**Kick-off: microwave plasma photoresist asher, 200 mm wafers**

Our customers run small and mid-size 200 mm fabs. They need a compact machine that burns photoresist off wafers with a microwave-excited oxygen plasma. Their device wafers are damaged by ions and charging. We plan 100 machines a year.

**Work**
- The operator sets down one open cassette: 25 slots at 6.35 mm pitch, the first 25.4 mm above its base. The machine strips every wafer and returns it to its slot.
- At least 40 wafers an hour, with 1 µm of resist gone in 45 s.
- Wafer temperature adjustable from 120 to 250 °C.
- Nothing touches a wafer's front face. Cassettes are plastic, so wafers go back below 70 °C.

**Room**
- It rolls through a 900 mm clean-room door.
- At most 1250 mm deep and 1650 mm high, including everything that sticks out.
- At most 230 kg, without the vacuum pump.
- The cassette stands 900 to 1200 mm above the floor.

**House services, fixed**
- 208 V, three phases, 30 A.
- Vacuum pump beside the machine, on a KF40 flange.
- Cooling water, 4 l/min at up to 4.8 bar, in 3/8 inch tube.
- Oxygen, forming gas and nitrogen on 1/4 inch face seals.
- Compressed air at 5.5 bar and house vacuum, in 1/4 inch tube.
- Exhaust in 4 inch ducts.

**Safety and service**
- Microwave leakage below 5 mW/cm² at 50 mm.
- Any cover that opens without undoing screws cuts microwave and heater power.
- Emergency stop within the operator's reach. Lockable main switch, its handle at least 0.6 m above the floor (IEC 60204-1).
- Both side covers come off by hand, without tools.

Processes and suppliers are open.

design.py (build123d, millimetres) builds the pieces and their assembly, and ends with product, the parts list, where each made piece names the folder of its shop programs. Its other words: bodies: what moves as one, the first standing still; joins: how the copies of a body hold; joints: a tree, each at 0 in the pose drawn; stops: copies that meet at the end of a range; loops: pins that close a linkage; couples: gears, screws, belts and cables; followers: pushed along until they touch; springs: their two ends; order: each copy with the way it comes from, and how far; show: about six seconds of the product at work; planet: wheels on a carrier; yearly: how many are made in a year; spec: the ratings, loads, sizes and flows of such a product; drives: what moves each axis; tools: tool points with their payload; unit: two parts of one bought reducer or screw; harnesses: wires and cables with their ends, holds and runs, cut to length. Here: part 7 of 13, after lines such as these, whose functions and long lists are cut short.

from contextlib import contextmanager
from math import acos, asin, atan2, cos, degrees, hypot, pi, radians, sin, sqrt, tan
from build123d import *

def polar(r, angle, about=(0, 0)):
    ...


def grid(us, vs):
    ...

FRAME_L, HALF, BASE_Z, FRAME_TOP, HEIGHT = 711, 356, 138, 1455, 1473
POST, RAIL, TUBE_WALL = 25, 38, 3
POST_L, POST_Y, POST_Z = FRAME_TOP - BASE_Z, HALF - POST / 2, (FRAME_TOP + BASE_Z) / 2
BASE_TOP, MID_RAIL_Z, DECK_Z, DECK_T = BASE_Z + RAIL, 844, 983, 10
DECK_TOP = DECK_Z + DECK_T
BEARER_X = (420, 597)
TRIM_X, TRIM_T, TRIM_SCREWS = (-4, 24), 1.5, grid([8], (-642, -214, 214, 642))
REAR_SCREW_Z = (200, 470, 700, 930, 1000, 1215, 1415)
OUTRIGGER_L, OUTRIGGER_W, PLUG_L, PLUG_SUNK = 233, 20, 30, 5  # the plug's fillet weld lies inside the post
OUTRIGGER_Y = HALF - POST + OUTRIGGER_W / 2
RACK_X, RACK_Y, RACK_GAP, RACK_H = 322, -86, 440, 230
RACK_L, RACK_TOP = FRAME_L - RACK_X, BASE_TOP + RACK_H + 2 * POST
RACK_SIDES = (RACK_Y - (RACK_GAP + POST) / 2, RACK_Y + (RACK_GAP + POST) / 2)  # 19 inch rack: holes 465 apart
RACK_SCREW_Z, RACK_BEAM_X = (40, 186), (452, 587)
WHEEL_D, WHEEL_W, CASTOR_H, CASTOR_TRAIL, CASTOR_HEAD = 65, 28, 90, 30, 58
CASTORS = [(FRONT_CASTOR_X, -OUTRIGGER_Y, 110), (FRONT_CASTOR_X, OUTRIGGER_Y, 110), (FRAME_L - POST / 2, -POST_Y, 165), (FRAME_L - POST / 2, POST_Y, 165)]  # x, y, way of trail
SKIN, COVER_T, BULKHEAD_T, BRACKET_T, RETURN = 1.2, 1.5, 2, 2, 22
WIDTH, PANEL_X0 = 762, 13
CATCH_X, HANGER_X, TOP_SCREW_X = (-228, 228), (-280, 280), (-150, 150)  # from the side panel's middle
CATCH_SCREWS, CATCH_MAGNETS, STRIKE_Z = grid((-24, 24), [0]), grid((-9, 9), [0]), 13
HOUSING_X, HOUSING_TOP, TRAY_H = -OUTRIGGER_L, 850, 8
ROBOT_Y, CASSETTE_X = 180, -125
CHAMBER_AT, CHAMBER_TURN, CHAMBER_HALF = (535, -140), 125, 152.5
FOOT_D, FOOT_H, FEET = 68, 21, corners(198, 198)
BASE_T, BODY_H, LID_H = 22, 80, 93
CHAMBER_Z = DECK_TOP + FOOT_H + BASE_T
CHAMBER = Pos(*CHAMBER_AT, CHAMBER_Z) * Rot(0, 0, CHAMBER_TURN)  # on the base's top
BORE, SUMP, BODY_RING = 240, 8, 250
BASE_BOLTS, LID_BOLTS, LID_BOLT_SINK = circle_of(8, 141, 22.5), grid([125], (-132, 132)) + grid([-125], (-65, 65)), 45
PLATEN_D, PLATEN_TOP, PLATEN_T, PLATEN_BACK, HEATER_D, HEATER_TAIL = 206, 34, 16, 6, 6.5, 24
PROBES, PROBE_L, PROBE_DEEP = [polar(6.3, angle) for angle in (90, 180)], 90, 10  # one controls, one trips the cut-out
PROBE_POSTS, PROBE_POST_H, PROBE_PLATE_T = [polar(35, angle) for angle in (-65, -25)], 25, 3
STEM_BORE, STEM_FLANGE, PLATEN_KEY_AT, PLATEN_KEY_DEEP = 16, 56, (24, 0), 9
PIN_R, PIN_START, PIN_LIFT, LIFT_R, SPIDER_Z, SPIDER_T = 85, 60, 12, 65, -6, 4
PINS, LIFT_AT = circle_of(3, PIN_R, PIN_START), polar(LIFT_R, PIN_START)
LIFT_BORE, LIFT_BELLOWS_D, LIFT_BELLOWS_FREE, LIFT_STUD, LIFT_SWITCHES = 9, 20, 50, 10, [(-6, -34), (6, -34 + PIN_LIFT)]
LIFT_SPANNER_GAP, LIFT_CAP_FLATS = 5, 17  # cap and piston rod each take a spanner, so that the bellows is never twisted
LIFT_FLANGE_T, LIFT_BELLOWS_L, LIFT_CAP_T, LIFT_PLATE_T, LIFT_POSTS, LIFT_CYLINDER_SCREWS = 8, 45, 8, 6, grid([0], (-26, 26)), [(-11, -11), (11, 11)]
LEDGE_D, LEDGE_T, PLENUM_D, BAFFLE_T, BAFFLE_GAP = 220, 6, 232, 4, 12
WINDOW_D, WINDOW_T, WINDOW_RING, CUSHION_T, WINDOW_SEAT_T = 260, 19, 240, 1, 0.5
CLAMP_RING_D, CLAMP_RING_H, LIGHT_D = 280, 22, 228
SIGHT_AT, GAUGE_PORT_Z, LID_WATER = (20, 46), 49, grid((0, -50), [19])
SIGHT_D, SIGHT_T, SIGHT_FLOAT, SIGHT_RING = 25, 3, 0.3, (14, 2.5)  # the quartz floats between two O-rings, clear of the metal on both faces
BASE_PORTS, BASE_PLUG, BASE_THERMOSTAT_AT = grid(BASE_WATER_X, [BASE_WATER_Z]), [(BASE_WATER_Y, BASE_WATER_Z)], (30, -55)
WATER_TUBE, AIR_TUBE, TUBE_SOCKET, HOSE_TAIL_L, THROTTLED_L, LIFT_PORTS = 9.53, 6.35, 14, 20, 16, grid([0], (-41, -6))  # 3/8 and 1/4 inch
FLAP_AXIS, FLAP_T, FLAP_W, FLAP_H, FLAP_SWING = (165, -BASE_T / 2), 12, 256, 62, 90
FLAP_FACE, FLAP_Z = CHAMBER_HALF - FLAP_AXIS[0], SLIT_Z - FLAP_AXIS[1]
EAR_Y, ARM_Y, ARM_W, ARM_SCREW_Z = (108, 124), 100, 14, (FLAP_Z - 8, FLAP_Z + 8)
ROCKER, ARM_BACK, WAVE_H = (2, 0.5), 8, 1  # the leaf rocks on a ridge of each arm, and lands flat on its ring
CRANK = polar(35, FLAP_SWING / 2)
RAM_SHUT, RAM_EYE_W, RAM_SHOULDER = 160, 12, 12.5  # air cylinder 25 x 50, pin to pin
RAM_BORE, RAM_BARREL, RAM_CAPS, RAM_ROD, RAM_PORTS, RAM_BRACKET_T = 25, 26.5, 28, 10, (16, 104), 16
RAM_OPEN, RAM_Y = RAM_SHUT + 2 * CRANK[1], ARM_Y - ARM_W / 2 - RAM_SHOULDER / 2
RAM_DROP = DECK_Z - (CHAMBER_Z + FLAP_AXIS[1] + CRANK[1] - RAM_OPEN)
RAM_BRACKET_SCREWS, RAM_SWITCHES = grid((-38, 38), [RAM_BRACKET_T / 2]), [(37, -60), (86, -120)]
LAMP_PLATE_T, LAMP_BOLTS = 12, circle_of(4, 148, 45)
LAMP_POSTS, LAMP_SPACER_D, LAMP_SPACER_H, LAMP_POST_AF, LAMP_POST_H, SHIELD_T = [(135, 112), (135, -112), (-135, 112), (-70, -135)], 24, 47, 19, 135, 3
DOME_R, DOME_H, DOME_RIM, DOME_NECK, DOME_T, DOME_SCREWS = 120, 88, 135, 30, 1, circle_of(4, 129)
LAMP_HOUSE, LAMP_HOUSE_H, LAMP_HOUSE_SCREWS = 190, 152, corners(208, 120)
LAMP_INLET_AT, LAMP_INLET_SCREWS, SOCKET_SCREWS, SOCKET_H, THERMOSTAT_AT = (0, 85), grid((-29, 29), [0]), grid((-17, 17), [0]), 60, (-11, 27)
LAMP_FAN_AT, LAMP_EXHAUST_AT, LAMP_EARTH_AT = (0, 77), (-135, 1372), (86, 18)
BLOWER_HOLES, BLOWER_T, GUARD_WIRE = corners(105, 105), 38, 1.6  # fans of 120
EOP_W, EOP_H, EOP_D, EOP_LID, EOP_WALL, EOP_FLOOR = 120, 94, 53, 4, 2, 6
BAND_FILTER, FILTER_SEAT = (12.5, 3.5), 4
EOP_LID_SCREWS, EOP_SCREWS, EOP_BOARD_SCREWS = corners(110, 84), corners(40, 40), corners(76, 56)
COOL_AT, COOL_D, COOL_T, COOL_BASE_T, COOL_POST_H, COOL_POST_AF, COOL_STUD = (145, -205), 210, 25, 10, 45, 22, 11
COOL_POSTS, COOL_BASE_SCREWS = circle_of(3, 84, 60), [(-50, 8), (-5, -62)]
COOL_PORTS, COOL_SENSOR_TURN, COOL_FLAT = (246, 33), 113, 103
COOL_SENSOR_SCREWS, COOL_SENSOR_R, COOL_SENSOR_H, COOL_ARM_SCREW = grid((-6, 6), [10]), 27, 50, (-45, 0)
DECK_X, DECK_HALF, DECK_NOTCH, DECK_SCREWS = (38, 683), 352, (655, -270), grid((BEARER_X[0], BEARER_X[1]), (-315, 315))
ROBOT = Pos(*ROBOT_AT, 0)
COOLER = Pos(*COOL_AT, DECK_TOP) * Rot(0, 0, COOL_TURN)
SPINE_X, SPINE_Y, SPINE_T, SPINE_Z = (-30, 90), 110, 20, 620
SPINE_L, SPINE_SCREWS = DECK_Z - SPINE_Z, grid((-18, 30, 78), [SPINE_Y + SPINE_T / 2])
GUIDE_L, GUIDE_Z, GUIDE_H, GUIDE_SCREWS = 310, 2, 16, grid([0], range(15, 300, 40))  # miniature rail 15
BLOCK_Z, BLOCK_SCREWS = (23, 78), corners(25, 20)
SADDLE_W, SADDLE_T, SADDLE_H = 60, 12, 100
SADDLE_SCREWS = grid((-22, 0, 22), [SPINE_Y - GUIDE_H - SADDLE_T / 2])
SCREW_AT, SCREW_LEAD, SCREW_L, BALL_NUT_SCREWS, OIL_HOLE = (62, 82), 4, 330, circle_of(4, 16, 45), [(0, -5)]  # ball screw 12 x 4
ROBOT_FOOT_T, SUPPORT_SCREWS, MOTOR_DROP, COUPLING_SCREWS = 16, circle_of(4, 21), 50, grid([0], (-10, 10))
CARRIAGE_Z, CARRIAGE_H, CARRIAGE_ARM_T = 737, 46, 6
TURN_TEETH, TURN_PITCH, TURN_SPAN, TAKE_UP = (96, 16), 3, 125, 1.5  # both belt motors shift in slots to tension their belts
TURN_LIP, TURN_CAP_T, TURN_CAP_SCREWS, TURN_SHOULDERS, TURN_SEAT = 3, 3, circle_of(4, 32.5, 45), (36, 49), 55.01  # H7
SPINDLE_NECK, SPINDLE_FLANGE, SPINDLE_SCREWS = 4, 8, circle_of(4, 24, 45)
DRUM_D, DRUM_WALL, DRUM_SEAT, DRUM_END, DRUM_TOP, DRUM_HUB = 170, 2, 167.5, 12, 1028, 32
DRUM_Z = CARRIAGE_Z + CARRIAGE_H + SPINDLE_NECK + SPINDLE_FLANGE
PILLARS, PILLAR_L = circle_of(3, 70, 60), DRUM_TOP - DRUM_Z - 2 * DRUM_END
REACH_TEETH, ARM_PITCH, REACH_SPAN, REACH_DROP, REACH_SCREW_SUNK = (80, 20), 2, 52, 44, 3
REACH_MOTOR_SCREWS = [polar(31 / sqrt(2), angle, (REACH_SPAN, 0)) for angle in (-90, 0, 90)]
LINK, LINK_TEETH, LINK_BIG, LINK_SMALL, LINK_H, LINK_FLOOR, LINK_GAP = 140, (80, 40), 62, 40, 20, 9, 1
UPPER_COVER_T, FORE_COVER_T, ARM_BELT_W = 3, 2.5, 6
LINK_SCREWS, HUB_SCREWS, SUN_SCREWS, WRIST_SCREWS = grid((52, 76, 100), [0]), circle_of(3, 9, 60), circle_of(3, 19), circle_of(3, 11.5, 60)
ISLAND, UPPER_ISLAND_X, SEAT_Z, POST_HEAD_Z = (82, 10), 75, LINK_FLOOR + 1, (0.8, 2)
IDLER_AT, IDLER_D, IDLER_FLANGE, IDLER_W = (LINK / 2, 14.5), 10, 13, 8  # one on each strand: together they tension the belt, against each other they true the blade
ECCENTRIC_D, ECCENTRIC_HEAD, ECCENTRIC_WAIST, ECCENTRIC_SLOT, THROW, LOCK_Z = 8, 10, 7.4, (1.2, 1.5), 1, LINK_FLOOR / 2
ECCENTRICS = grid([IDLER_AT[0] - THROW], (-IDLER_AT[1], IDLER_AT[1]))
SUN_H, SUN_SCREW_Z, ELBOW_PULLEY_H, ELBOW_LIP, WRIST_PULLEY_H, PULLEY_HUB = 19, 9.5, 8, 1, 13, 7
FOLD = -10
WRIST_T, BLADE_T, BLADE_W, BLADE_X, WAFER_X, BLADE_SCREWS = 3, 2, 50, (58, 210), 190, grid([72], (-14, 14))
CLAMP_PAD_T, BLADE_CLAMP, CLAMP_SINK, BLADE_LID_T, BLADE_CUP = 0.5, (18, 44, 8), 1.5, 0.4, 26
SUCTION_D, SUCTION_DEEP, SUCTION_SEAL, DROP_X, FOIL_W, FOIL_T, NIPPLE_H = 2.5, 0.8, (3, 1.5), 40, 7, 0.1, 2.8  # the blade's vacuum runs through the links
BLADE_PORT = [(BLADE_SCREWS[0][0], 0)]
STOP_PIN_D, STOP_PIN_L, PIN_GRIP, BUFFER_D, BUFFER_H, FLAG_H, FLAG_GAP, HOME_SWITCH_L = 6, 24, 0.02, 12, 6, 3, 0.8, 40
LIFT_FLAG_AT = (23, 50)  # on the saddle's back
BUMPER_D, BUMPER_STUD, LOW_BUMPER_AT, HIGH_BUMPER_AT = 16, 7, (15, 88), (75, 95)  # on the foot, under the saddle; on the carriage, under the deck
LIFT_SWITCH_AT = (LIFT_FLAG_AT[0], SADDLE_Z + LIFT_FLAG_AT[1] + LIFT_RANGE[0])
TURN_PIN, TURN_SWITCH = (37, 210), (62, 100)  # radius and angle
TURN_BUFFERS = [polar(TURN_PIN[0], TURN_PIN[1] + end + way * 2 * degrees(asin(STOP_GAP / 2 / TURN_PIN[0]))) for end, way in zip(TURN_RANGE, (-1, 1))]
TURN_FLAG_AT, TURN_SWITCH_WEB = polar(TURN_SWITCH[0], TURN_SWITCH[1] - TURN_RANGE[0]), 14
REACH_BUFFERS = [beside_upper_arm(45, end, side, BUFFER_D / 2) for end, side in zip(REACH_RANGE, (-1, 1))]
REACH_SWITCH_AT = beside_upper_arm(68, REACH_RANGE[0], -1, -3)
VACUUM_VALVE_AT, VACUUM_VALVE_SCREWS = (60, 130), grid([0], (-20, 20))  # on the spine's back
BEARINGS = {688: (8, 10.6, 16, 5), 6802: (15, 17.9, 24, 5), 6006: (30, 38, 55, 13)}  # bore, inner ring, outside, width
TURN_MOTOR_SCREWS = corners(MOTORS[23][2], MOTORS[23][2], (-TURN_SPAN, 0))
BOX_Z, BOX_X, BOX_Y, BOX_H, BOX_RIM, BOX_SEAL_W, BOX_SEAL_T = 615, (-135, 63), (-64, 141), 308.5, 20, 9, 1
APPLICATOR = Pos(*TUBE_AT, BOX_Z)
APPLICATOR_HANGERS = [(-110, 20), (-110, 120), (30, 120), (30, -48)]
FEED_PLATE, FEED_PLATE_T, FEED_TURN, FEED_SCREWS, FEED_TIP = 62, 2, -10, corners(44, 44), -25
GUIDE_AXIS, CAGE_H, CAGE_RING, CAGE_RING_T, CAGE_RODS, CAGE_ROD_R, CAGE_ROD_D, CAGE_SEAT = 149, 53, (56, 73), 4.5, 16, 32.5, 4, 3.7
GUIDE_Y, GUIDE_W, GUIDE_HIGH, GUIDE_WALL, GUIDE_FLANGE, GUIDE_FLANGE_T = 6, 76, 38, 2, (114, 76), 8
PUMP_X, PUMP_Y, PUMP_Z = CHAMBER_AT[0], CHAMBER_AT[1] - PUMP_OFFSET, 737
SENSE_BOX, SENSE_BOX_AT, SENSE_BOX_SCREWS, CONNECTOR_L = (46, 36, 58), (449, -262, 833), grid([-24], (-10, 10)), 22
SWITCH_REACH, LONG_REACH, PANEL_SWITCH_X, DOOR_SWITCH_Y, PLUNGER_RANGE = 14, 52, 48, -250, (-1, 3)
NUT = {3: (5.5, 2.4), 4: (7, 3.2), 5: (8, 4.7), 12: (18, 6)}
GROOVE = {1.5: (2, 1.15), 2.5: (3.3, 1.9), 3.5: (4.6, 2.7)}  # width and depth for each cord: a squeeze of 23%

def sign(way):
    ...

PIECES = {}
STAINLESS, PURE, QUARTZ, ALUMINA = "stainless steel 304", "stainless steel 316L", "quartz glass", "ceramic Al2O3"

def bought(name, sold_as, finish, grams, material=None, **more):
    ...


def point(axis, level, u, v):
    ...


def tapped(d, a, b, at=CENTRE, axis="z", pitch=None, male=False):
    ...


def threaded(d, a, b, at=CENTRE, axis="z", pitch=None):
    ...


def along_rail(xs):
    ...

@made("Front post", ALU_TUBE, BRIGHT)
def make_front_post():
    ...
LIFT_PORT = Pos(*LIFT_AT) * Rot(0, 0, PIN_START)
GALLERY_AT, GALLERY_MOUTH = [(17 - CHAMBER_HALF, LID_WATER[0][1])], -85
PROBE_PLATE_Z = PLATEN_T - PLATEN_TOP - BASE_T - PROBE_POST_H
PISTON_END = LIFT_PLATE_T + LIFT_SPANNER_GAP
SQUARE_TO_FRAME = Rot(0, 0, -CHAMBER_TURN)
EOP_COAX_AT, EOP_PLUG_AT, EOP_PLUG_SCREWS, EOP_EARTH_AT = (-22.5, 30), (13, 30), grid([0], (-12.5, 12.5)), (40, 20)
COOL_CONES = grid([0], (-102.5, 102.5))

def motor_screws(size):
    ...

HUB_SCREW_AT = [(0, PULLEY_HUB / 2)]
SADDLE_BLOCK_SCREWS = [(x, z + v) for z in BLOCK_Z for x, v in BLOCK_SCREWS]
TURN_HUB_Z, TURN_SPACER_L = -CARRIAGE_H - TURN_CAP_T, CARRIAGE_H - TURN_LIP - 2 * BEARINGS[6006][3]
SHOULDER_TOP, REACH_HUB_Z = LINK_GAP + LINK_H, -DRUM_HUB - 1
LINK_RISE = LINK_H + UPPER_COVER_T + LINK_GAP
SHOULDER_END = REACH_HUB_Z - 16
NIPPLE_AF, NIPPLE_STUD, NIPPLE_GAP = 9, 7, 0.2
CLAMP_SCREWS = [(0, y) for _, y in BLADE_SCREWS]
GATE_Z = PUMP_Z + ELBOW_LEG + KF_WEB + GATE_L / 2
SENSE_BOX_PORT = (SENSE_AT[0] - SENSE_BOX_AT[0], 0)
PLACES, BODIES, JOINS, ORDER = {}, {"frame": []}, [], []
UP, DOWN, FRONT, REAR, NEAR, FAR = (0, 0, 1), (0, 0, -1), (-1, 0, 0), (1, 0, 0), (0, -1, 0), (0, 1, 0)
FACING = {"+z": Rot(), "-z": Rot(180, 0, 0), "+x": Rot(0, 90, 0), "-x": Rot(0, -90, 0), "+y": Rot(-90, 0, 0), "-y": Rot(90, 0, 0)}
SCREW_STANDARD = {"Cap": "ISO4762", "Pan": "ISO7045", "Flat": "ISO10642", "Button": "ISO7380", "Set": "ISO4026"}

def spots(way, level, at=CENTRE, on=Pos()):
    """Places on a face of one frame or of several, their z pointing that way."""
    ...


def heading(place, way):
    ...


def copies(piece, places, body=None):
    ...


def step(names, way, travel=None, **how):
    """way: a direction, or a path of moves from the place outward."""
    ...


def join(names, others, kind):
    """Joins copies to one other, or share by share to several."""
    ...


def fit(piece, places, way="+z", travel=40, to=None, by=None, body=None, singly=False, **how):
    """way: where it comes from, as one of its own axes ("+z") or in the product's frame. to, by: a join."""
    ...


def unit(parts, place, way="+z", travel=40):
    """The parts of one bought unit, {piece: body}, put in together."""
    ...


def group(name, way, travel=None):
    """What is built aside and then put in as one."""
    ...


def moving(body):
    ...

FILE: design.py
def standard(name, sold_as, places, *way, **how):
    PIECES.setdefault(name, {"bought": sold_as})
    return fit(name, places, *way, **how)


def screws(kind, m, length, places, travel=None, way="+z", **how):
    PIECES[f"{kind} screw M{m}x{length}"] = {"bought": f"{SCREW_STANDARD[kind]} M{m}x{length}", "finish": "stainless"}
    return fit(f"{kind} screw M{m}x{length}", places, way, travel or length + 2, **how)


def nuts(m, places, way="+z", travel=10):
    PIECES[f"Nut M{m}"] = {"bought": f"ISO4032 M{m}", "finish": "stainless"}
    return fit(f"Nut M{m}", places, way, travel, singly=True)


def clinch_nuts(m, places, sheet, **how):
    return standard(f"Clinch nut M{m}", f"CLINCH M{m}", places, "+z", 4, to=sheet, by="press", **how)


def standoffs(m, length, tail, places, travel=None):
    name = f"Standoff M{m}x{length}"
    bought(name, f"hexagon standoff, male and female M{m} x {length}", "stainless", round(length * m * m / 55, 1), STAINLESS, threads=threaded(m, 0, -tail) + tapped(m, length, length - 2.5 * m))
    return fit(name, places, "+z", travel or tail + 2)


def o_ring(bore, cord, faces, sunk=None, **how):
    """An O-ring on the floor of its groove in each of these faces, drawn free."""
    name = f"O-ring {bore}x{cord}"
    PIECES[name] = {"bought": f"ORING {bore}x{cord}", "material": "rubber FKM"}
    return fit(name, [face * Pos(0, 0, cord / 2 - GROOVE[cord][1] if sunk is None else -sunk) for face in faces], "+z", 10, **how)


def bearing(number, place, inner, outer, way="+z", travel=30):
    parts = {f"Bearing {number} inner ring": inner, f"Bearing {number} outer ring": outer}
    PIECES.update({name: {"bought": f"BEARING {number}"} for name in parts})
    return unit(parts, place, way, travel)


def placed(piece, name):
    return [place * piece for place in PLACES[name]]


# ---- The welded frame on its castors
SIDES = (Pos(0, -POST_Y, 0), Pos(0, POST_Y, 0) * Rot(180, 0, 0))  # each with its -y outward


def weld(names, *others):
    JOINS.extend([name, other, "weld"] for name in names for other in others)  # TIG


posts = []
for side in SIDES:
    pair = fit("Front post", Pos(POST / 2, 0, POST_Z) * side, UP)
    rails = [fit(piece, Pos(FRAME_L / 2, 0, z) * side, REAR)[0] for piece, z in (("Bottom rail", BASE_Z + RAIL / 2), ("Side rail", MID_RAIL_Z), ("Side rail", DECK_Z - RAIL / 2), ("Top rail", FRAME_TOP - POST / 2))]
    pair += fit("Rear post", Pos(FRAME_L - POST / 2, side.position.Y, POST_Z), REAR)
    weld(rails, *pair)
    fit("Post plug", Pos(FRAME_L - POST / 2, side.position.Y, BASE_Z + PLUG_SUNK), DOWN, 40, pair[1], "weld")
    if not posts:
        crosses = [fit("Cross rail", [Pos(x, 0, z) for z in (BASE_Z + RAIL / 2, DECK_Z - RAIL / 2)], FAR) + fit("Top cross rail", Pos(x, 0, FRAME_TOP - POST / 2), FAR) for x in (POST / 2, FRAME_L - POST / 2)]
        sleeper = fit("Cross rail", Pos(RACK_X + POST / 2, 0, BASE_Z + RAIL / 2), FAR)
        bearers = fit("Deck bearer", [Pos(x, 0, DECK_Z - RAIL / 2) for x in BEARER_X], FAR)
    for names, member in ((crosses[0], pair[0]), (crosses[1], pair[1]), (sleeper, rails[0]), (bearers, rails[2])):
        weld(names, member)
    posts += pair
outriggers = fit("Outrigger", [Pos(0, y, BASE_Z) for y in (-OUTRIGGER_Y, OUTRIGGER_Y)], FRONT, 40, posts[::2], "weld")
weld(fit("Cross rail", Pos(HOUSING_X + POST / 2, 0, BASE_Z + RAIL / 2), FRONT), *outriggers)
rack_rails = []
for y in RACK_SIDES:
    rack_posts = fit("Rack post", [Pos(x, y, BASE_TOP) for x in (RACK_X + POST / 2, FRAME_L - POST / 2)], UP, 40, [sleeper[0], crosses[1][0]], "weld")
    rack_rails += fit("Rack rail", Pos(RACK_X, y, BASE_TOP + RACK_H + POST / 2), UP)
    weld(rack_rails[-1:], *rack_posts)
weld(rack_rails[:1], posts[1])
weld(fit("Generator shelf", Pos(RACK_X, RACK_Y, BASE_TOP), REAR, 400), sleeper[0], crosses[1][0])
weld(fit("Rack beam", [Pos(x, RACK_Y, RACK_TOP - POST / 2) for x in RACK_BEAM_X], UP), *rack_rails)
fit("Switch bracket", spots("-y", SKIN - WIDTH / 2, on=[Pos(PANEL_SWITCH_X, 0, MID_RAIL_Z - RAIL / 2 - SWITCH_REACH) * Rot(0, 0, turn) for turn in (0, 180)]), DOWN, 40, ["Side rail-1", "Side rail-3"], "weld")
SENSE_SEAT = Pos(*SENSE_BOX_AT) * Pos(*SENSE_BOX_PORT)
fit("Pressure switch bracket", SENSE_SEAT, FAR, 40, "Side rail-1", "weld")
fit("Valve stay", Pos(PUMP_X, PUMP_Y, GATE_Z), FAR, 40, "Side rail-1", "weld")
TRIMMED = [Pos(0, 0, POST_Z) * side for side in SIDES]
bought("Rivet nut", "blind rivet nut M4, small countersunk head, sheet 0.5-3, steel", "zinc steel", 1.1, "zinc steel", threads=tapped(4, -TUBE_WALL - 1.2, -8.7), set=True)
fit("Rivet nut", spots("-y", -POST / 2, TRIM_SCREWS, TRIMMED), "+z", 12, posts[::2], "stake")
fit("Rivet nut", spots("+x", FRAME_L, grid((-POST_Y, POST_Y), REAR_SCREW_Z)), "+z", 12, posts[1::2], "stake")
fit("Castor leg", [Pos(x, y, CASTOR_H) for x, y, _ in CASTORS], DOWN)
CASTOR_PLACES = [Pos(x, y, CASTOR_H) * Rot(0, 0, trail) for x, y, trail in CASTORS]
for k, place in enumerate(CASTOR_PLACES, 1):
    unit({"Castor head": "frame", "Castor fork": f"fork {k}", "Castor dust ring": f"fork {k}", "Castor wheel": f"wheel {k}", **({"Castor brake lever": f"fork {k}"} if k < 3 else {})}, place, DOWN)
BOTTOM_RAILS, TOP_RAILS = PLACES["Bottom rail"], PLACES["Top rail"]
CATCHES = spots("-y", -POST / 2, along_rail(CATCH_X), BOTTOM_RAILS)
fit("Magnetic catch", CATCHES)
screws("Pan", 3, 6, spots("+z", TRIM_T, CATCH_SCREWS, CATCHES))
fit("Round catch", spots("-y", -POST / 2, along_rail(CATCH_X), TOP_RAILS), to=["Top rail-1", "Top rail-2"], by="press")
fit("Hanger pin", spots("-y", POST / 2, along_rail(HANGER_X), TOP_RAILS), to=["Top rail-1", "Top rail-2"], by="press")

# ---- Deck and chamber
fit("Deck", Pos(0, 0, DECK_Z), NEAR, 750)
screws("Cap", 5, 20, spots("+z", DECK_TOP, DECK_SCREWS))
nuts(5, spots("-z", DECK_Z - TUBE_WALL, DECK_SCREWS), travel=60)
PLATEN = CHAMBER * Pos(0, 0, PLATEN_TOP - PLATEN_T)
LIFT = CHAMBER * LIFT_PORT * Pos(0, 0, -BASE_T)
LIFT_CAP = LIFT * Pos(0, 0, -LIFT_FLANGE_T - LIFT_BELLOWS_L)
LIFT_SEAT = LIFT_CAP * Pos(0, 0, -LIFT_CAP_T - PISTON_END)
FLAP = CHAMBER * Pos(FLAP_AXIS[0], 0, FLAP_AXIS[1])
LID = CHAMBER * Pos(0, 0, BODY_H)
RAM_PIN = FLAP * Pos(CRANK[0], RAM_Y, CRANK[1])
RAM_PIVOT = RAM_PIN * Pos(0, 0, -RAM_OPEN)
fit("Cylinder bracket", RAM_PIVOT * Pos(0, RAM_SHOULDER / 2, RAM_DROP), DOWN)
screws("Cap", 5, 20, spots("+z", DECK_T, RAM_BRACKET_SCREWS, PLACES["Cylinder bracket"]))
fit("Chamber foot", spots("+z", -BASE_T - FOOT_H, FEET, CHAMBER))
with group("chamber", [(0, 0, 130), (-40, 20, 0), (0, 0, 500)]):
    base = fit("Chamber base", CHAMBER)
    fit("Door bush", spots("+y", -EAR_Y[0], on=FLAP) + spots("-y", EAR_Y[0], on=FLAP), to=base, by="press")
    fit("Gallery plug", spots("+x", CHAMBER_HALF, BASE_PLUG, CHAMBER))
    fit("Chamber thermostat", spots("-z", -BASE_T, [BASE_THERMOSTAT_AT], CHAMBER))
    with group("lift bellows", DOWN, 40):
        lift_flange = fit("Lift flange", LIFT)
        bellows = fit("Lift bellows", LIFT_CAP, DOWN, 20, lift_flange, "weld")
        fit("Lift rod", LIFT_CAP, DOWN, 80, body="pins")
        o_ring(14, 2.5, [LIFT])
    standoffs(5, LIFT_BELLOWS_L + LIFT_CAP_T + LIFT_SPANNER_GAP, 16, spots("-z", -LIFT_FLANGE_T, LIFT_POSTS, LIFT))
    with group("lift cylinder", DOWN, 30):
        fit("Lift plate", LIFT_SEAT)
        cylinder = unit({"Lift cylinder": "frame", "Lift piston": "pins"}, LIFT_SEAT, DOWN)
        fit("Slot switch", [LIFT_SEAT * Pos(-15.75, *at) for at in LIFT_SWITCHES], DOWN, 50, cylinder[0], "clamp")
        screws("Cap", 5, 16, spots("+z", LIFT_PLATE_T, LIFT_CYLINDER_SCREWS, LIFT_SEAT))
    screws("Cap", 5, 16, spots("-z", 0, LIFT_POSTS, LIFT_SEAT))
    with moving("pins"):
        spider = fit("Pin spider", CHAMBER * Pos(0, 0, SPIDER_Z))
        screws("Flat", 3, 8, spots("+z", SPIDER_Z + SPIDER_T, [LIFT_AT], CHAMBER))
        fit("Lift pin", spots("+z", SPIDER_Z, PINS, CHAMBER), to=spider, by="glue")  # ceramic cement
    o_ring(34, 2.5, spots("+z", -SUMP, on=CHAMBER))
    fit("Spring pin", spots("+z", -SUMP - PLATEN_KEY_DEEP, [PLATEN_KEY_AT], CHAMBER), "+z", 20, base, "press")  # keys the platen's holes to the lift pins
    with group("platen", UP, 100):
        with group("brazed platen", UP, 100):  # in vacuum, over the whole face and round the heater
            platen = fit("Platen", PLATEN)
            fit("Platen heater", PLATEN, DOWN, 40, platen, "braze")
            back = fit("Platen back", PLATEN, DOWN, 80, platen, "braze")
        fit("Platen stem", PLATEN, DOWN, 80, back, "weld")  # electron beam, vacuum-tight
    fit("Ring nut", spots("-z", -BASE_T, on=CHAMBER))
    standoffs(4, PROBE_POST_H, 7, spots("-z", -BASE_T, PROBE_POSTS, CHAMBER))
    fit("Thermocouple", spots("+z", 0, PROBES, PLATEN), DOWN, 80)
    fit("Probe spring", spots("+z", PROBE_PLATE_Z, PROBES, PLATEN), DOWN)
    fit("Probe plate", PLATEN * Pos(0, 0, PROBE_PLATE_Z), DOWN)
    screws("Pan", 4, 8, spots("-z", PROBE_PLATE_Z - PROBE_PLATE_T, PROBE_POSTS, PLATEN))
    o_ring(BODY_RING, 3.5, [CHAMBER])
    fit("Chamber body", CHAMBER, UP, 60)
    screws("Cap", 6, 25, spots("-z", 6.5 - BASE_T, BASE_BOLTS, CHAMBER))
    fit("Wafer", CHAMBER * Pos(0, 0, PLATEN_TOP), UP, 60, body="wafer")
    with moving("chamber door"):
        arms = fit("Door arm", FLAP * Pos(0, -ARM_Y, 0), "+x") + fit("Door crank", FLAP * Pos(0, ARM_Y, 0), "+x")
        fit("Door shaft", FLAP, "+y", 260)
        fit("Spring pin", spots("-z", 8, grid([0], (-ARM_Y, ARM_Y)), FLAP), "+z", 20, to=arms, by="press")
        LEAF = FLAP * Pos(FLAP_FACE, 0, FLAP_Z)
        with group("chamber door", UP, 80):
            leaf = fit("Chamber door", LEAF)
            fit("Door seal", LEAF * Pos(GROOVE[3.5][1] - 1.75, 0, 0), "-x", 10, leaf, "snap")  # behind the lips of the dovetail
        fit("Wave washer", spots("+x", ARM_BACK, grid((-ARM_Y, ARM_Y), ARM_SCREW_Z), FLAP))
        screws("Cap", 4, 16, spots("+z", WAVE_H, on=PLACES["Wave washer"]))  # backed off a turn from tight, with thread locker
    o_ring(BODY_RING, 3.5, [LID])
    lid = fit("Chamber lid", LID)
    screws("Cap", 6, 60, spots("+z", LID_H - LID_BOLT_SINK, LID_BOLTS, LID))
    fit("Gallery plug", spots("-y", GALLERY_MOUTH, GALLERY_AT, LID))
    base_elbows = fit("Water elbow", [place * Rot(0, 0, turn) for place, turn in zip(spots("-y", -CHAMBER_HALF, BASE_PORTS, CHAMBER), (70, 30))])
    base_tail = fit("Hose tail", spots("+x", 30, [(0, 22)], PLACES["Water elbow"][-1]), to=base_elbows[1], by="crimp")  # by the fitting's ferrule
for foot, way in zip(FEET, (DOWN, [(0, 0, -90), (0, -150, 0)], DOWN, DOWN)):  # one comes in over the valve stay
    screws("Cap", 8, 45, spots("-z", DECK_Z - CHAMBER_Z, [foot], CHAMBER), 250, way)
lid_elbows = fit("Water elbow", [place * Rot(0, 0, turn) for place, turn in zip(spots("-x", -CHAMBER_HALF, LID_WATER, LID), (-130, 180))])
fit("Speed controller", spots("+x", 17.75, LIFT_PORTS, LIFT_SEAT), travel=6)
with group("door cylinder", [tuple(9 * v for v in heading(FLAP, "-y")), (0, 0, -230)]):
    step(copies("Door cylinder", RAM_PIVOT, "door cylinder") + copies("Door piston", RAM_PIN, "door piston"), UP, 40)
    fit("Speed controller", spots("-x", -RAM_CAPS / 2, grid([0], RAM_PORTS), RAM_PIVOT), travel=6, body="door cylinder")
fit("Band switch", [RAM_PIVOT * Pos(0, 0, z) * Rot(0, 0, turn) for z, turn in RAM_SWITCHES], to="Door cylinder-1", by="clamp", body="door cylinder", in_place="opened")
fit("Shoulder screw", spots("-y", RAM_SHOULDER / 2, on=RAM_PIVOT), travel=25)
fit("Shoulder screw", spots("-y", RAM_SHOULDER / 2, on=RAM_PIN), travel=25, body="chamber door")

# ---- Quartz and lamp
under = lid
for piece, z in (("Showerhead", LEDGE_T), ("Baffle spacer", LEDGE_T + BAFFLE_T), ("Upper baffle", LEDGE_T + BAFFLE_T + BAFFLE_GAP)):
    under = fit(piece, LID * Pos(0, 0, z), UP, 100, under, "rests")
LID_TOP = LID * Pos(0, 0, LID_H)
PANE = LID_TOP * Pos(0, 0, WINDOW_SEAT_T)
o_ring(WINDOW_RING, 3.5, [PANE])
fit("Window seat", LID_TOP)
fit("Lamp window", PANE)
fit("Window cushion", PANE * Pos(0, 0, WINDOW_T))
fit("Window ring", LID_TOP)
LAMP = LID_TOP * Pos(0, 0, CLAMP_RING_H + LAMP_PLATE_T)
SHIELD = LAMP * Pos(0, 0, LAMP_SPACER_H + SHIELD_T)
HOUSE = SHIELD * SQUARE_TO_FRAME
LAMP_INLET, LAMP_FAN = spots("-x", -LAMP_HOUSE / 2, [LAMP_INLET_AT], HOUSE), spots("+x", LAMP_HOUSE / 2, [LAMP_FAN_AT], HOUSE)
LAMP_EARTH = spots("+y", COVER_T - LAMP_HOUSE / 2, [LAMP_EARTH_AT], HOUSE)[0]
with group("lamp", [(0, 0, 1), (-30, 42, 0), (0, 0, 260)]):
    fit("Lamp plate", LAMP * Pos(0, 0, -LAMP_PLATE_T))
    fit("Lamp reflector", LAMP)
    screws("Pan", 3, 6, spots("+z", DOME_T, DOME_SCREWS, LAMP))
    standard("Stud M8x100", "ROD M8x100", spots("+z", 16, LAMP_POSTS[:2], SHIELD))  # these two stand on the lid
    standard("Stud M8x75", "ROD M8x75", spots("+z", 14, LAMP_POSTS[2:], SHIELD))
    fit("Lamp spacer", spots("+z", 0, LAMP_POSTS, LAMP), travel=70)
    fit("Heat shield", SHIELD * Pos(0, 0, -SHIELD_T), travel=50)
    fit("Lamp post", spots("+z", 0, LAMP_POSTS, SHIELD))
    with group("lamp house", UP, 140):
        house = fit("Lamp house", HOUSE * Pos(0, 0, LAMP_HOUSE_H))
        clinch_nuts(4, spots("-z", -COVER_T, BLOWER_HOLES, LAMP_FAN), house)
        clinch_nuts(3, spots("-z", -COVER_T, LAMP_INLET_SCREWS, LAMP_INLET), house)
        screws("Pan", 4, 12, spots("-z", -COVER_T, on=LAMP_EARTH))
        LAMP_EARTH_NUT, _ = nuts(4, [LAMP_EARTH * Pos(0, 0, level) for level in (0, NUT[4][1] + 1)], travel=12)
        fit("Lamp thermostat", spots("-y", -LAMP_HOUSE / 2, [THERMOSTAT_AT], HOUSE))
        nuts(4, spots("+y", COVER_T - LAMP_HOUSE / 2, [THERMOSTAT_AT], HOUSE))
        fit("Lamp inlet", LAMP_INLET)
        screws("Pan", 3, 6, spots("+z", 2, LAMP_INLET_SCREWS, LAMP_INLET))
        fit("Lamp socket", HOUSE * Pos(0, 0, LAMP_HOUSE_H - COVER_T), DOWN, 160)
        screws("Pan", 4, 8, spots("+z", LAMP_HOUSE_H, SOCKET_SCREWS, HOUSE))
        fit("Heat lamp", HOUSE * Pos(0, 0, LAMP_HOUSE_H - COVER_T - 20), DOWN, 140)
    screws("Pan", 4, 8, spots("+z", COVER_T, LAMP_HOUSE_SCREWS, HOUSE))
    nuts(4, spots("-z", -SHIELD_T, LAMP_HOUSE_SCREWS, HOUSE), travel=5)
screws("Cap", 5, 45, spots("+z", 0, LAMP_BOLTS, LAMP))
fit("Lamp plug", LAMP_INLET, to="Lamp inlet-1", by="press")  # it is plugged in and twisted to lock
fit("Cooling fan", LAMP_FAN, UP, 160)
fit("Fan guard", spots("+z", BLOWER_T, on=LAMP_FAN), UP, 160)
screws("Cap", 4, 45, spots("+z", BLOWER_T + GUARD_WIRE, BLOWER_HOLES, LAMP_FAN), 90)

# ---- Endpoint detector
EOP = spots("+y", CHAMBER_HALF, [SIGHT_AT], CHAMBER)[0]
EOP_PLUG = spots("-x", -EOP_W / 2, [EOP_PLUG_AT], EOP)
SIGHT = EOP * Pos(0, 0, -SIGHT_T - SIGHT_FLOAT)
o_ring(*SIGHT_RING, [SIGHT])
fit("Sight window", SIGHT)
with group("endpoint box", heading(EOP, "+z"), 40):
    box = fit("Endpoint box", EOP)
    clinch_nuts(3, spots("-z", -EOP_WALL, EOP_PLUG_SCREWS, EOP_PLUG), box)
    fit("Band filter", EOP * Pos(0, 0, FILTER_SEAT), "+z", EOP_D, box, "glue")
    o_ring(*SIGHT_RING, spots("-z", -SIGHT_FLOAT, on=EOP))
screws("Pan", 4, 12, spots("+z", EOP_FLOOR, EOP_SCREWS, EOP))
standoffs(3, 12, 5, spots("+z", EOP_FLOOR, EOP_BOARD_SCREWS, EOP))
fit("Endpoint board", EOP * Pos(0, 0, EOP_FLOOR + 12))
screws("Pan", 3, 6, spots("+z", 1.6, EOP_BOARD_SCREWS, PLACES["Endpoint board"]))
fit("Coax socket", spots("-x", -EOP_W / 2, [EOP_COAX_AT], EOP))
INTO_EOP = [tuple(far * v for v in heading(EOP, way)) for way, far in (("+x", 15), ("+z", 50))]
fit("Coax socket nut", spots("+x", EOP_WALL - EOP_W / 2, [EOP_COAX_AT], EOP), INTO_EOP)
fit("Signal socket", EOP_PLUG)
screws("Pan", 3, 6, spots("+z", 1, EOP_PLUG_SCREWS, EOP_PLUG) + spots("-x", -EOP_W / 2, [EOP_EARTH_AT], EOP))
fit("Endpoint lid", EOP * Pos(0, 0, EOP_D))
screws("Flat", 3, 8, spots("+z", EOP_D + EOP_LID, EOP_LID_SCREWS, EOP))

# ---- Cooling station
COOL_PLATE = COOLER * Pos(0, 0, COOL_BASE_T + COOL_POST_H)
COOL_BRACKET = COOL_PLATE * Rot(0, 0, COOL_SENSOR_TURN) * Pos(COOL_FLAT, 0, 0)
COOL_SENSOR = COOL_BRACKET * Pos(COOL_SENSOR_R - COOL_FLAT, 0, COOL_SENSOR_H)
with group("cooling station", UP, 60):
    plate = fit("Cooling plate", COOL_PLATE)
    fit("Wafer guide", spots("+z", COOL_T, COOL_CONES, COOL_PLATE), to=plate, by="press")
    cooler_elbows = fit("Water elbow", [COOL_PLATE * Rot(0, 0, angle) * Pos(COOL_FLAT, 0, 10) * FACING["+x"] for angle in COOL_PORTS])
    cooler_tails = fit("Hose tail", spots("+x", 30, [(0, 22)], PLACES["Water elbow"][-2:]), to=cooler_elbows, by="crimp")
    fit("Cooler post", spots("+z", COOL_BASE_T, COOL_POSTS, COOLER), DOWN)
    fit("Cooler base", COOLER, DOWN)
    screws("Cap", 6, 25, spots("-z", 6.5, COOL_POSTS, COOLER))
    with group("wafer sensor", UP, 40):
        fit("Sensor bracket", COOL_BRACKET)
        screws("Pan", 4, 8, spots("+z", COOL_SENSOR_H, [COOL_ARM_SCREW], COOL_BRACKET))
        fit("Presence sensor", spots("-z", -13, on=COOL_SENSOR), UP)
        fit("Sensor nut", spots("+z", 0, on=COOL_SENSOR) + spots("-z", -2, on=COOL_SENSOR), travel=20)
    screws("Pan", 3, 8, spots("+x", 2, COOL_SENSOR_SCREWS, COOL_BRACKET))
standard("Washer M5", "ISO7089 M5", spots("+z", COOL_BASE_T, COOL_BASE_SCREWS, COOLER), "+z", 5)
screws("Cap", 5, 20, spots("+z", COOL_BASE_T + 1, COOL_BASE_SCREWS, COOLER))

# ---- Robot: the lift goes in from below, drum and arm from above. All its screws and plain nuts are set with thread locker.
SPINE, SPINE_BACK = ROBOT * Pos(0, SPINE_Y, SPINE_Z), ROBOT_Y + SPINE_Y + SPINE_T
SCREW_SEAT = ROBOT * Pos(*SCREW_AT, SPINE_Z)
LIFT_MOTOR_SEAT = SCREW_SEAT * Pos(0, 0, -ROBOT_FOOT_T - MOTOR_DROP)
CARRIAGE = ROBOT * Pos(0, 0, CARRIAGE_Z)
SADDLE = CARRIAGE * Pos(0, SPINE_Y - GUIDE_H, -SADDLE_H)
TURN_MOTOR_SEAT = CARRIAGE * Pos(-TURN_SPAN, 0, CARRIAGE_ARM_T) * FACING["-z"]


def keyed_pulley(piece, place, m, flat, way="+z", travel=30):
    """A pulley with its set screw on the shaft's flat."""
    fit(piece, place, way, travel)
    screws("Set", m, m + 1, spots("+x", flat + m + 1, HUB_SCREW_AT, place))


def buffers(places):
    fit("Stop buffer", places, travel=10)
    screws("Cap", 4, 16, spots("+z", BUFFER_H, on=places))


def home_switch(tip, nut):
    """Screwed in from behind, and locked by its nut."""
    fit("Home switch", tip, "-z", 70)
    fit("Sensor nut", nut)


def foil(piece, places, on):
    fit(piece, places, "+z", 10, on, "glue")


def joint_nipple(place, body):
    with moving(body):
        fit("Joint nipple", place, travel=15)
        o_ring(*SUCTION_SEAL, spots("+z", NIPPLE_H + NIPPLE_GAP, on=place))


IDLERS = []


def arm_belt(link, body, place):
    """The belt in a link, and its two idlers on their eccentrics."""
    fit("Idler eccentric", spots("+z", 0, ECCENTRICS, link), travel=25)
    screws("Set", 3, 4, [spots(way, y + sign(way) * (ECCENTRIC_WAIST / 2 + 4), [(x, LOCK_Z)], link)[0] for way, (x, y) in zip(("-y", "+y"), ECCENTRICS)])
    axles = spots("+z", SEAT_Z, ECCENTRICS, link * Pos(THROW, 0, 0))
    for axle in axles:
        IDLERS.append((f"idler {len(IDLERS) + 1}", body, axle))
        unit({"Idler sleeve": body, "Idler roller": IDLERS[-1][0]}, axle, travel=15)
    screws("Button", 3, 12, spots("+z", IDLER_W, on=axles))
    fit("Arm belt", place * Pos(0, 0, SEAT_Z + (IDLER_W - ARM_BELT_W) / 2), in_place="wound")  # an endless belt, laid slack over its pulleys

with group("robot lift", [(0, 0, -170), (0, 300, 0)]):
    fit("Robot spine", SPINE)
    home_switch(spots("-y", FLAG_H + FLAG_GAP - GUIDE_H, [LIFT_SWITCH_AT], SPINE), spots("+y", SPINE_T, [LIFT_SWITCH_AT], SPINE))
    fit("Vacuum valve", SPINE * Pos(*point("y", SPINE_T, *VACUUM_VALVE_AT)), FAR)
    screws("Cap", 3, 16, spots("+y", 9, VACUUM_VALVE_SCREWS, PLACES["Vacuum valve"]))
    step(copies("Guide rail", SPINE * Pos(0, 0, GUIDE_Z)) + copies("Guide block", [SADDLE * Pos(0, GUIDE_H, z) for z in BLOCK_Z], "carriage"), NEAR, 30)
    screws("Cap", 3, 16, spots("-y", -5.5, GUIDE_SCREWS[3:], PLACES["Guide rail"]))
    screws("Cap", 3, 16, spots("-y", -5.5, GUIDE_SCREWS[:3], PLACES["Guide rail"]), aside={f"Guide block-{k}": [0, 0, 120] for k in (1, 2)})
    with moving("carriage"):
        with group("saddle", NEAR, 40):
            fit("Robot saddle", SADDLE)
            fit("Home flag", spots("+y", 0, [LIFT_FLAG_AT], SADDLE))
        screws("Cap", 3, 16, spots("-y", -SADDLE_T, SADDLE_BLOCK_SCREWS, SADDLE))
        carriage = fit("Robot carriage", CARRIAGE)
        screws("Cap", 6, 60, spots("+z", CARRIAGE_H, SADDLE_SCREWS, CARRIAGE))
        buffers(spots("+z", CARRIAGE_H, TURN_BUFFERS, CARRIAGE))
        fit("High bumper", spots("+z", CARRIAGE_H, [HIGH_BUMPER_AT], CARRIAGE))
        home_switch(spots("+z", DRUM_Z - FLAG_H - FLAG_GAP, [polar(*TURN_SWITCH)], ROBOT), spots("+z", CARRIAGE_H, [polar(*TURN_SWITCH)], CARRIAGE))
        turn_bearings = [bearing(6006, CARRIAGE * Pos(0, 0, BEARINGS[6006][3] + TURN_SPACER_L), "drum", "carriage", DOWN, 50)]
        for piece, body in (("Turn outer spacer", "carriage"), ("Turn inner spacer", "drum")):
            fit(piece, CARRIAGE * Pos(0, 0, BEARINGS[6006][3]), DOWN, body=body)
        turn_bearings.append(bearing(6006, CARRIAGE, "drum", "carriage", DOWN))
        fit("Turn bearing cap", CARRIAGE * FACING["-z"])
        screws("Flat", 3, 8, spots("-z", -TURN_CAP_T, TURN_CAP_SCREWS, CARRIAGE))
        step(copies("Ball screw", SCREW_SEAT * Pos(0, 0, 10), "lift screw") + copies("Ball nut", CARRIAGE * Pos(*SCREW_AT)), DOWN, 240)
        screws("Cap", 4, 20, spots("-z", -10, BALL_NUT_SCREWS, PLACES["Ball nut"]))
        fit("Grease nipple", spots("-y", -15, OIL_HOLE, PLACES["Ball nut"]), travel=10)
        unit({"Turn motor": "carriage", "Turn motor rotor": "turn rotor"}, TURN_MOTOR_SEAT, UP)
        screws("Cap", 5, 20, spots("-z", -5, motor_screws(23), TURN_MOTOR_SEAT))
        standard("Washer M5", "ISO7089 M5", spots("-z", 0, TURN_MOTOR_SCREWS, CARRIAGE), "+z", 12)
        nuts(5, spots("-z", -1, TURN_MOTOR_SCREWS, CARRIAGE))
    with group("robot foot", DOWN, 60):
        fit("Robot foot", SCREW_SEAT)
        fit("Low bumper", spots("+z", SPINE_Z, [LOW_BUMPER_AT], ROBOT))
        unit({"Screw support": "frame", "Support inner rings": "lift screw"}, SCREW_SEAT)
        screws("Cap", 4, 20, spots("+z", 10, SUPPORT_SCREWS, SCREW_SEAT))
    screws("Cap", 6, 25, spots("-z", SPINE_Z - ROBOT_FOOT_T, SPINE_SCREWS, ROBOT))
    with moving("lift screw"):
        fit("Bearing nut", spots("-z", -17, on=SCREW_SEAT))
        fit("Lift coupling", SCREW_SEAT * Pos(0, 0, -43), DOWN, 30)
    standoffs(5, MOTOR_DROP, 10, spots("-z", -ROBOT_FOOT_T, motor_screws(23), SCREW_SEAT))
    unit({"Lift motor": "frame", "Lift motor rotor": "lift screw"}, LIFT_MOTOR_SEAT, DOWN)
    screws("Set", 4, 5, spots("+x", 8.5, COUPLING_SCREWS, PLACES["Lift coupling"]), body="lift screw")
    screws("Cap", 5, 16, spots("-z", -5, motor_screws(23), LIFT_MOTOR_SEAT))
    with moving("turn rotor"):
        keyed_pulley("Turn pinion", TURN_MOTOR_SEAT * Pos(0, 0, CARRIAGE_ARM_T + TURN_CAP_T), 3, 3.5)
screws("Cap", 6, 25, spots("+z", DECK_TOP, SPINE_SCREWS, ROBOT))
DRUM = ROBOT * Pos(0, 0, DRUM_Z)
SHOULDER = ROBOT * Pos(0, 0, DRUM_TOP)
UPPER_ARM = SHOULDER * Rot(0, 0, 90 + FOLD) * Pos(0, 0, LINK_GAP)
ELBOW = UPPER_ARM * Pos(LINK, 0, 0)
FOREARM = ELBOW * Rot(0, 0, 180 - 2 * FOLD) * Pos(0, 0, LINK_RISE)
WRIST = FOREARM * Pos(LINK, 0, 0)
HAND = WRIST * Rot(0, 0, FOLD - 90) * Pos(0, 0, SEAT_Z + WRIST_PULLEY_H)
REACH_MOTOR_SEAT = SHOULDER * Pos(REACH_SPAN, 0, -DRUM_END - REACH_DROP) * Rot(0, 0, 45)
with moving("drum"):
    with group("drum", UP, 320):
        spindle = fit("Robot spindle", CARRIAGE * Pos(0, 0, CARRIAGE_H))
        drum_floor = fit("Drum floor", DRUM)
        standard("Stop pin", f"ISO2338 {STOP_PIN_D}x{STOP_PIN_L}", spots("+z", CARRIAGE_H + 1, [polar(*TURN_PIN)], CARRIAGE), to=drum_floor, by="press")
        fit("Home flag", spots("-z", 0, [TURN_FLAG_AT], DRUM))
        screws("Cap", 5, 20, spots("+z", DRUM_END, SPINDLE_SCREWS, DRUM))
        fit("Drum pillar", spots("+z", DRUM_END, PILLARS, DRUM))
        screws("Cap", 5, 16, spots("-z", 5.5, PILLARS, DRUM))
        fit("Drum shell", DRUM * Pos(0, 0, DRUM_END - 4), travel=240)
    join([rings[0] for rings in turn_bearings], spindle, "press")
    fit("Turn shim", CARRIAGE * FACING["-z"])
    keyed_pulley("Turn pulley", CARRIAGE * Pos(0, 0, -TURN_CAP_T) * FACING["-z"], 4, 14.5)
    fit("Ring nut", spots("-z", -TURN_CAP_T - 18, on=CARRIAGE))
    fit("Turn belt", CARRIAGE * Rot(0, 0, 180) * Pos(0, 0, -TURN_CAP_T - 17), DOWN, 30, body="carriage")
    with group("shoulder", UP, 120):
        drum_top = fit("Drum top", SHOULDER)
        buffers(spots("+z", 0, REACH_BUFFERS, SHOULDER))
        home_switch(spots("+z", LINK_GAP / 2, [REACH_SWITCH_AT], SHOULDER), spots("-z", -DRUM_END, [REACH_SWITCH_AT], SHOULDER))  # it sees the upper arm's edge
        rings = [bearing(6802, SHOULDER * Pos(0, 0, z), "upper arm", "drum", way) for z, way in ((-DRUM_HUB, DOWN), (-BEARINGS[6802][3], UP))]
        join([pair[1] for pair in rings], drum_top, "press")
        with moving("upper arm"):
            SHAFT = UPPER_ARM * Pos(0, 0, -LINK_GAP)
            join([pair[0] for pair in rings], fit("Shoulder shaft", SHAFT, UP, 60), "press")
            bought("Shim ring", "shim ring 15 x 17.5 x 1", "bright steel", 0.5, "steel")
            fit("Shim ring", SHAFT * Pos(0, 0, REACH_HUB_Z), DOWN)
            keyed_pulley("Reach pulley", SHAFT * Pos(0, 0, REACH_HUB_Z) * FACING["-z"], 4, 7)
            fit("Rotary fitting", spots("-z", SHOULDER_END, on=SHAFT))
        fit("Shoulder pulley", SHOULDER)
        screws("Cap", 3, 16, spots("+z", SUN_SCREW_Z, SUN_SCREWS, SHOULDER))
        with group("reach motor", DOWN, 60):
            unit({"Reach motor": "drum", "Reach motor rotor": "reach rotor"}, REACH_MOTOR_SEAT)
            with moving("reach rotor"):
                keyed_pulley("Reach pinion", REACH_MOTOR_SEAT * Pos(0, 0, REACH_HUB_Z + DRUM_END + REACH_DROP) * FACING["-z"], 3, 2, UP)
            standoffs(3, REACH_DROP, 4, spots("+z", -DRUM_END - REACH_DROP, REACH_MOTOR_SCREWS, SHOULDER))
            fit("Reach belt", SHOULDER * Pos(0, 0, REACH_HUB_Z - 14), in_place="wound")  # an endless belt, laid slack over its pulleys
        screws("Cap", 3, 16, spots("+z", -REACH_SCREW_SUNK, REACH_MOTOR_SCREWS, SHOULDER))
    screws("Cap", 5, 16, spots("+z", -5.5, PILLARS, SHOULDER))
with moving("upper arm"):
    with group("upper arm", UP, 30):
        upper_arm = fit("Upper arm", UPPER_ARM)
        fit("Elbow post", ELBOW, DOWN, 50, upper_arm, "press")
        foil("Link foil", spots("-z", 0, [(DROP_X, 0)], UPPER_ARM), upper_arm)
    arm_belt(UPPER_ARM, "upper arm", UPPER_ARM)
    o_ring(*SUCTION_SEAL, spots("+z", LINK_H, [(0, 0), (DROP_X, 0)], UPPER_ARM))
    foil("Cover foil", spots("+z", LINK_H + UPPER_COVER_T, on=UPPER_ARM), fit("Upper arm cover", UPPER_ARM * Pos(0, 0, LINK_H)))
    screws("Flat", 3, 8, spots("+z", LINK_H + UPPER_COVER_T, LINK_SCREWS + HUB_SCREWS, UPPER_ARM))
with moving("forearm"):
    with group("forearm", UP, 40):
        forearm = fit("Forearm", FOREARM)
        fit("Wrist post", WRIST, DOWN, 30, forearm, "press")
        foil("Link foil", spots("-z", 0, [(DROP_X, 0)], FOREARM), forearm)
        fit("Elbow pulley", FOREARM * Pos(0, 0, SEAT_Z - LINK_RISE), DOWN, 20, forearm, "glue")  # retaining compound
        join(bearing(688, FOREARM * Pos(0, 0, LINK_FLOOR - ELBOW_LIP - BEARINGS[688][3]), "upper arm", "forearm", DOWN)[1:], forearm, "press")
        fit("Elbow spacer", ELBOW * Pos(0, 0, SEAT_Z + BEARINGS[688][3]), DOWN, body="upper arm")
        join(bearing(688, ELBOW * Pos(0, 0, SEAT_Z), "upper arm", "forearm", DOWN)[1:], forearm, "press")
    fit("Forearm pulley", ELBOW * Pos(0, 0, LINK_RISE + LINK_FLOOR), body="upper arm")
    joint_nipple(ELBOW * Pos(0, 0, LINK_RISE + LINK_FLOOR + ELBOW_PULLEY_H), "upper arm")
    with group("wrist", UP, 20):
        wrist_pulley = fit("Wrist pulley", HAND * Pos(0, 0, -WRIST_PULLEY_H), body="hand")
        for z in (SEAT_Z + BEARINGS[688][3], SEAT_Z):
            join(bearing(688, WRIST * Pos(0, 0, z), "forearm", "hand", DOWN)[1:], wrist_pulley, "press")
    joint_nipple(WRIST * Pos(0, 0, SEAT_Z + 2 * BEARINGS[688][3]), "forearm")
    arm_belt(FOREARM, "forearm", WRIST * Rot(0, 0, 180))
    o_ring(*SUCTION_SEAL, spots("+z", LINK_H, [(DROP_X, 0)], FOREARM))
    foil("Cover foil", spots("+z", LINK_H + FORE_COVER_T, on=FOREARM), fit("Forearm cover", FOREARM * Pos(0, 0, LINK_H)))
    screws("Flat", 3, 8, spots("+z", LINK_H + FORE_COVER_T, LINK_SCREWS, FOREARM))
with moving("hand"):
    with group("wrist plate", UP, 20):
        plate = fit("Wrist plate", HAND)
        foil("Cover foil", spots("+z", WRIST_T, on=HAND) + spots("-z", 0, [(BLADE_PORT[0][0] / 2, 0)], HAND), plate)
    screws("Flat", 3, 8, spots("+z", WRIST_T, WRIST_SCREWS, HAND))
    o_ring(*SUCTION_SEAL, spots("+z", WRIST_T, BLADE_PORT, HAND))
    with group("blade", UP, 20):
        blade = fit("Blade", HAND * Pos(0, 0, WRIST_T))
        fit("Blade lid", HAND * Pos(0, 0, WRIST_T + BLADE_T - BLADE_LID_T), to=blade, by="glue")  # fired on with glass frit
    fit("Clamp pad", spots("+z", WRIST_T + BLADE_T, BLADE_PORT, HAND))
    fit("Blade clamp", spots("+z", 0.8 * CLAMP_PAD_T, on=PLACES["Clamp pad"]))
    screws("Button", 3, 12, spots("+z", BLADE_CLAMP[2] - CLAMP_SINK, CLAMP_SCREWS, PLACES["Blade clamp"]))

# ---- Applicator, riser and waveguide train


def interlock(places, names):
    for place, name in zip(places, names):
        unit({"Interlock switch": "frame", "Interlock plunger": name}, place, [tuple(far * v for v in heading(place, way)) for way, far in (("-z", 20), ("-y", 50))])
    standard("Nut M12x1", "ISO4035 M12x1", spots("+z", COVER_T - 14, on=places))

CAGE_MIDDLE, GUIDE_LINE = APPLICATOR * Pos(0, 0, GUIDE_AXIS), APPLICATOR * Pos(0, GUIDE_Y, GUIDE_AXIS)
ROOF, BOX_COVER = APPLICATOR * Pos(0, 0, BOX_H), APPLICATOR * Pos(BOX_X[1] + 0.8 * BOX_SEAL_T, 0, 0)
FEED = APPLICATOR * Rot(0, 0, FEED_TURN)
standoffs(5, round(DECK_Z - BOX_Z - BOX_H - COVER_T), 16, spots("-z", DECK_Z - BOX_Z, APPLICATOR_HANGERS, APPLICATOR), 100)
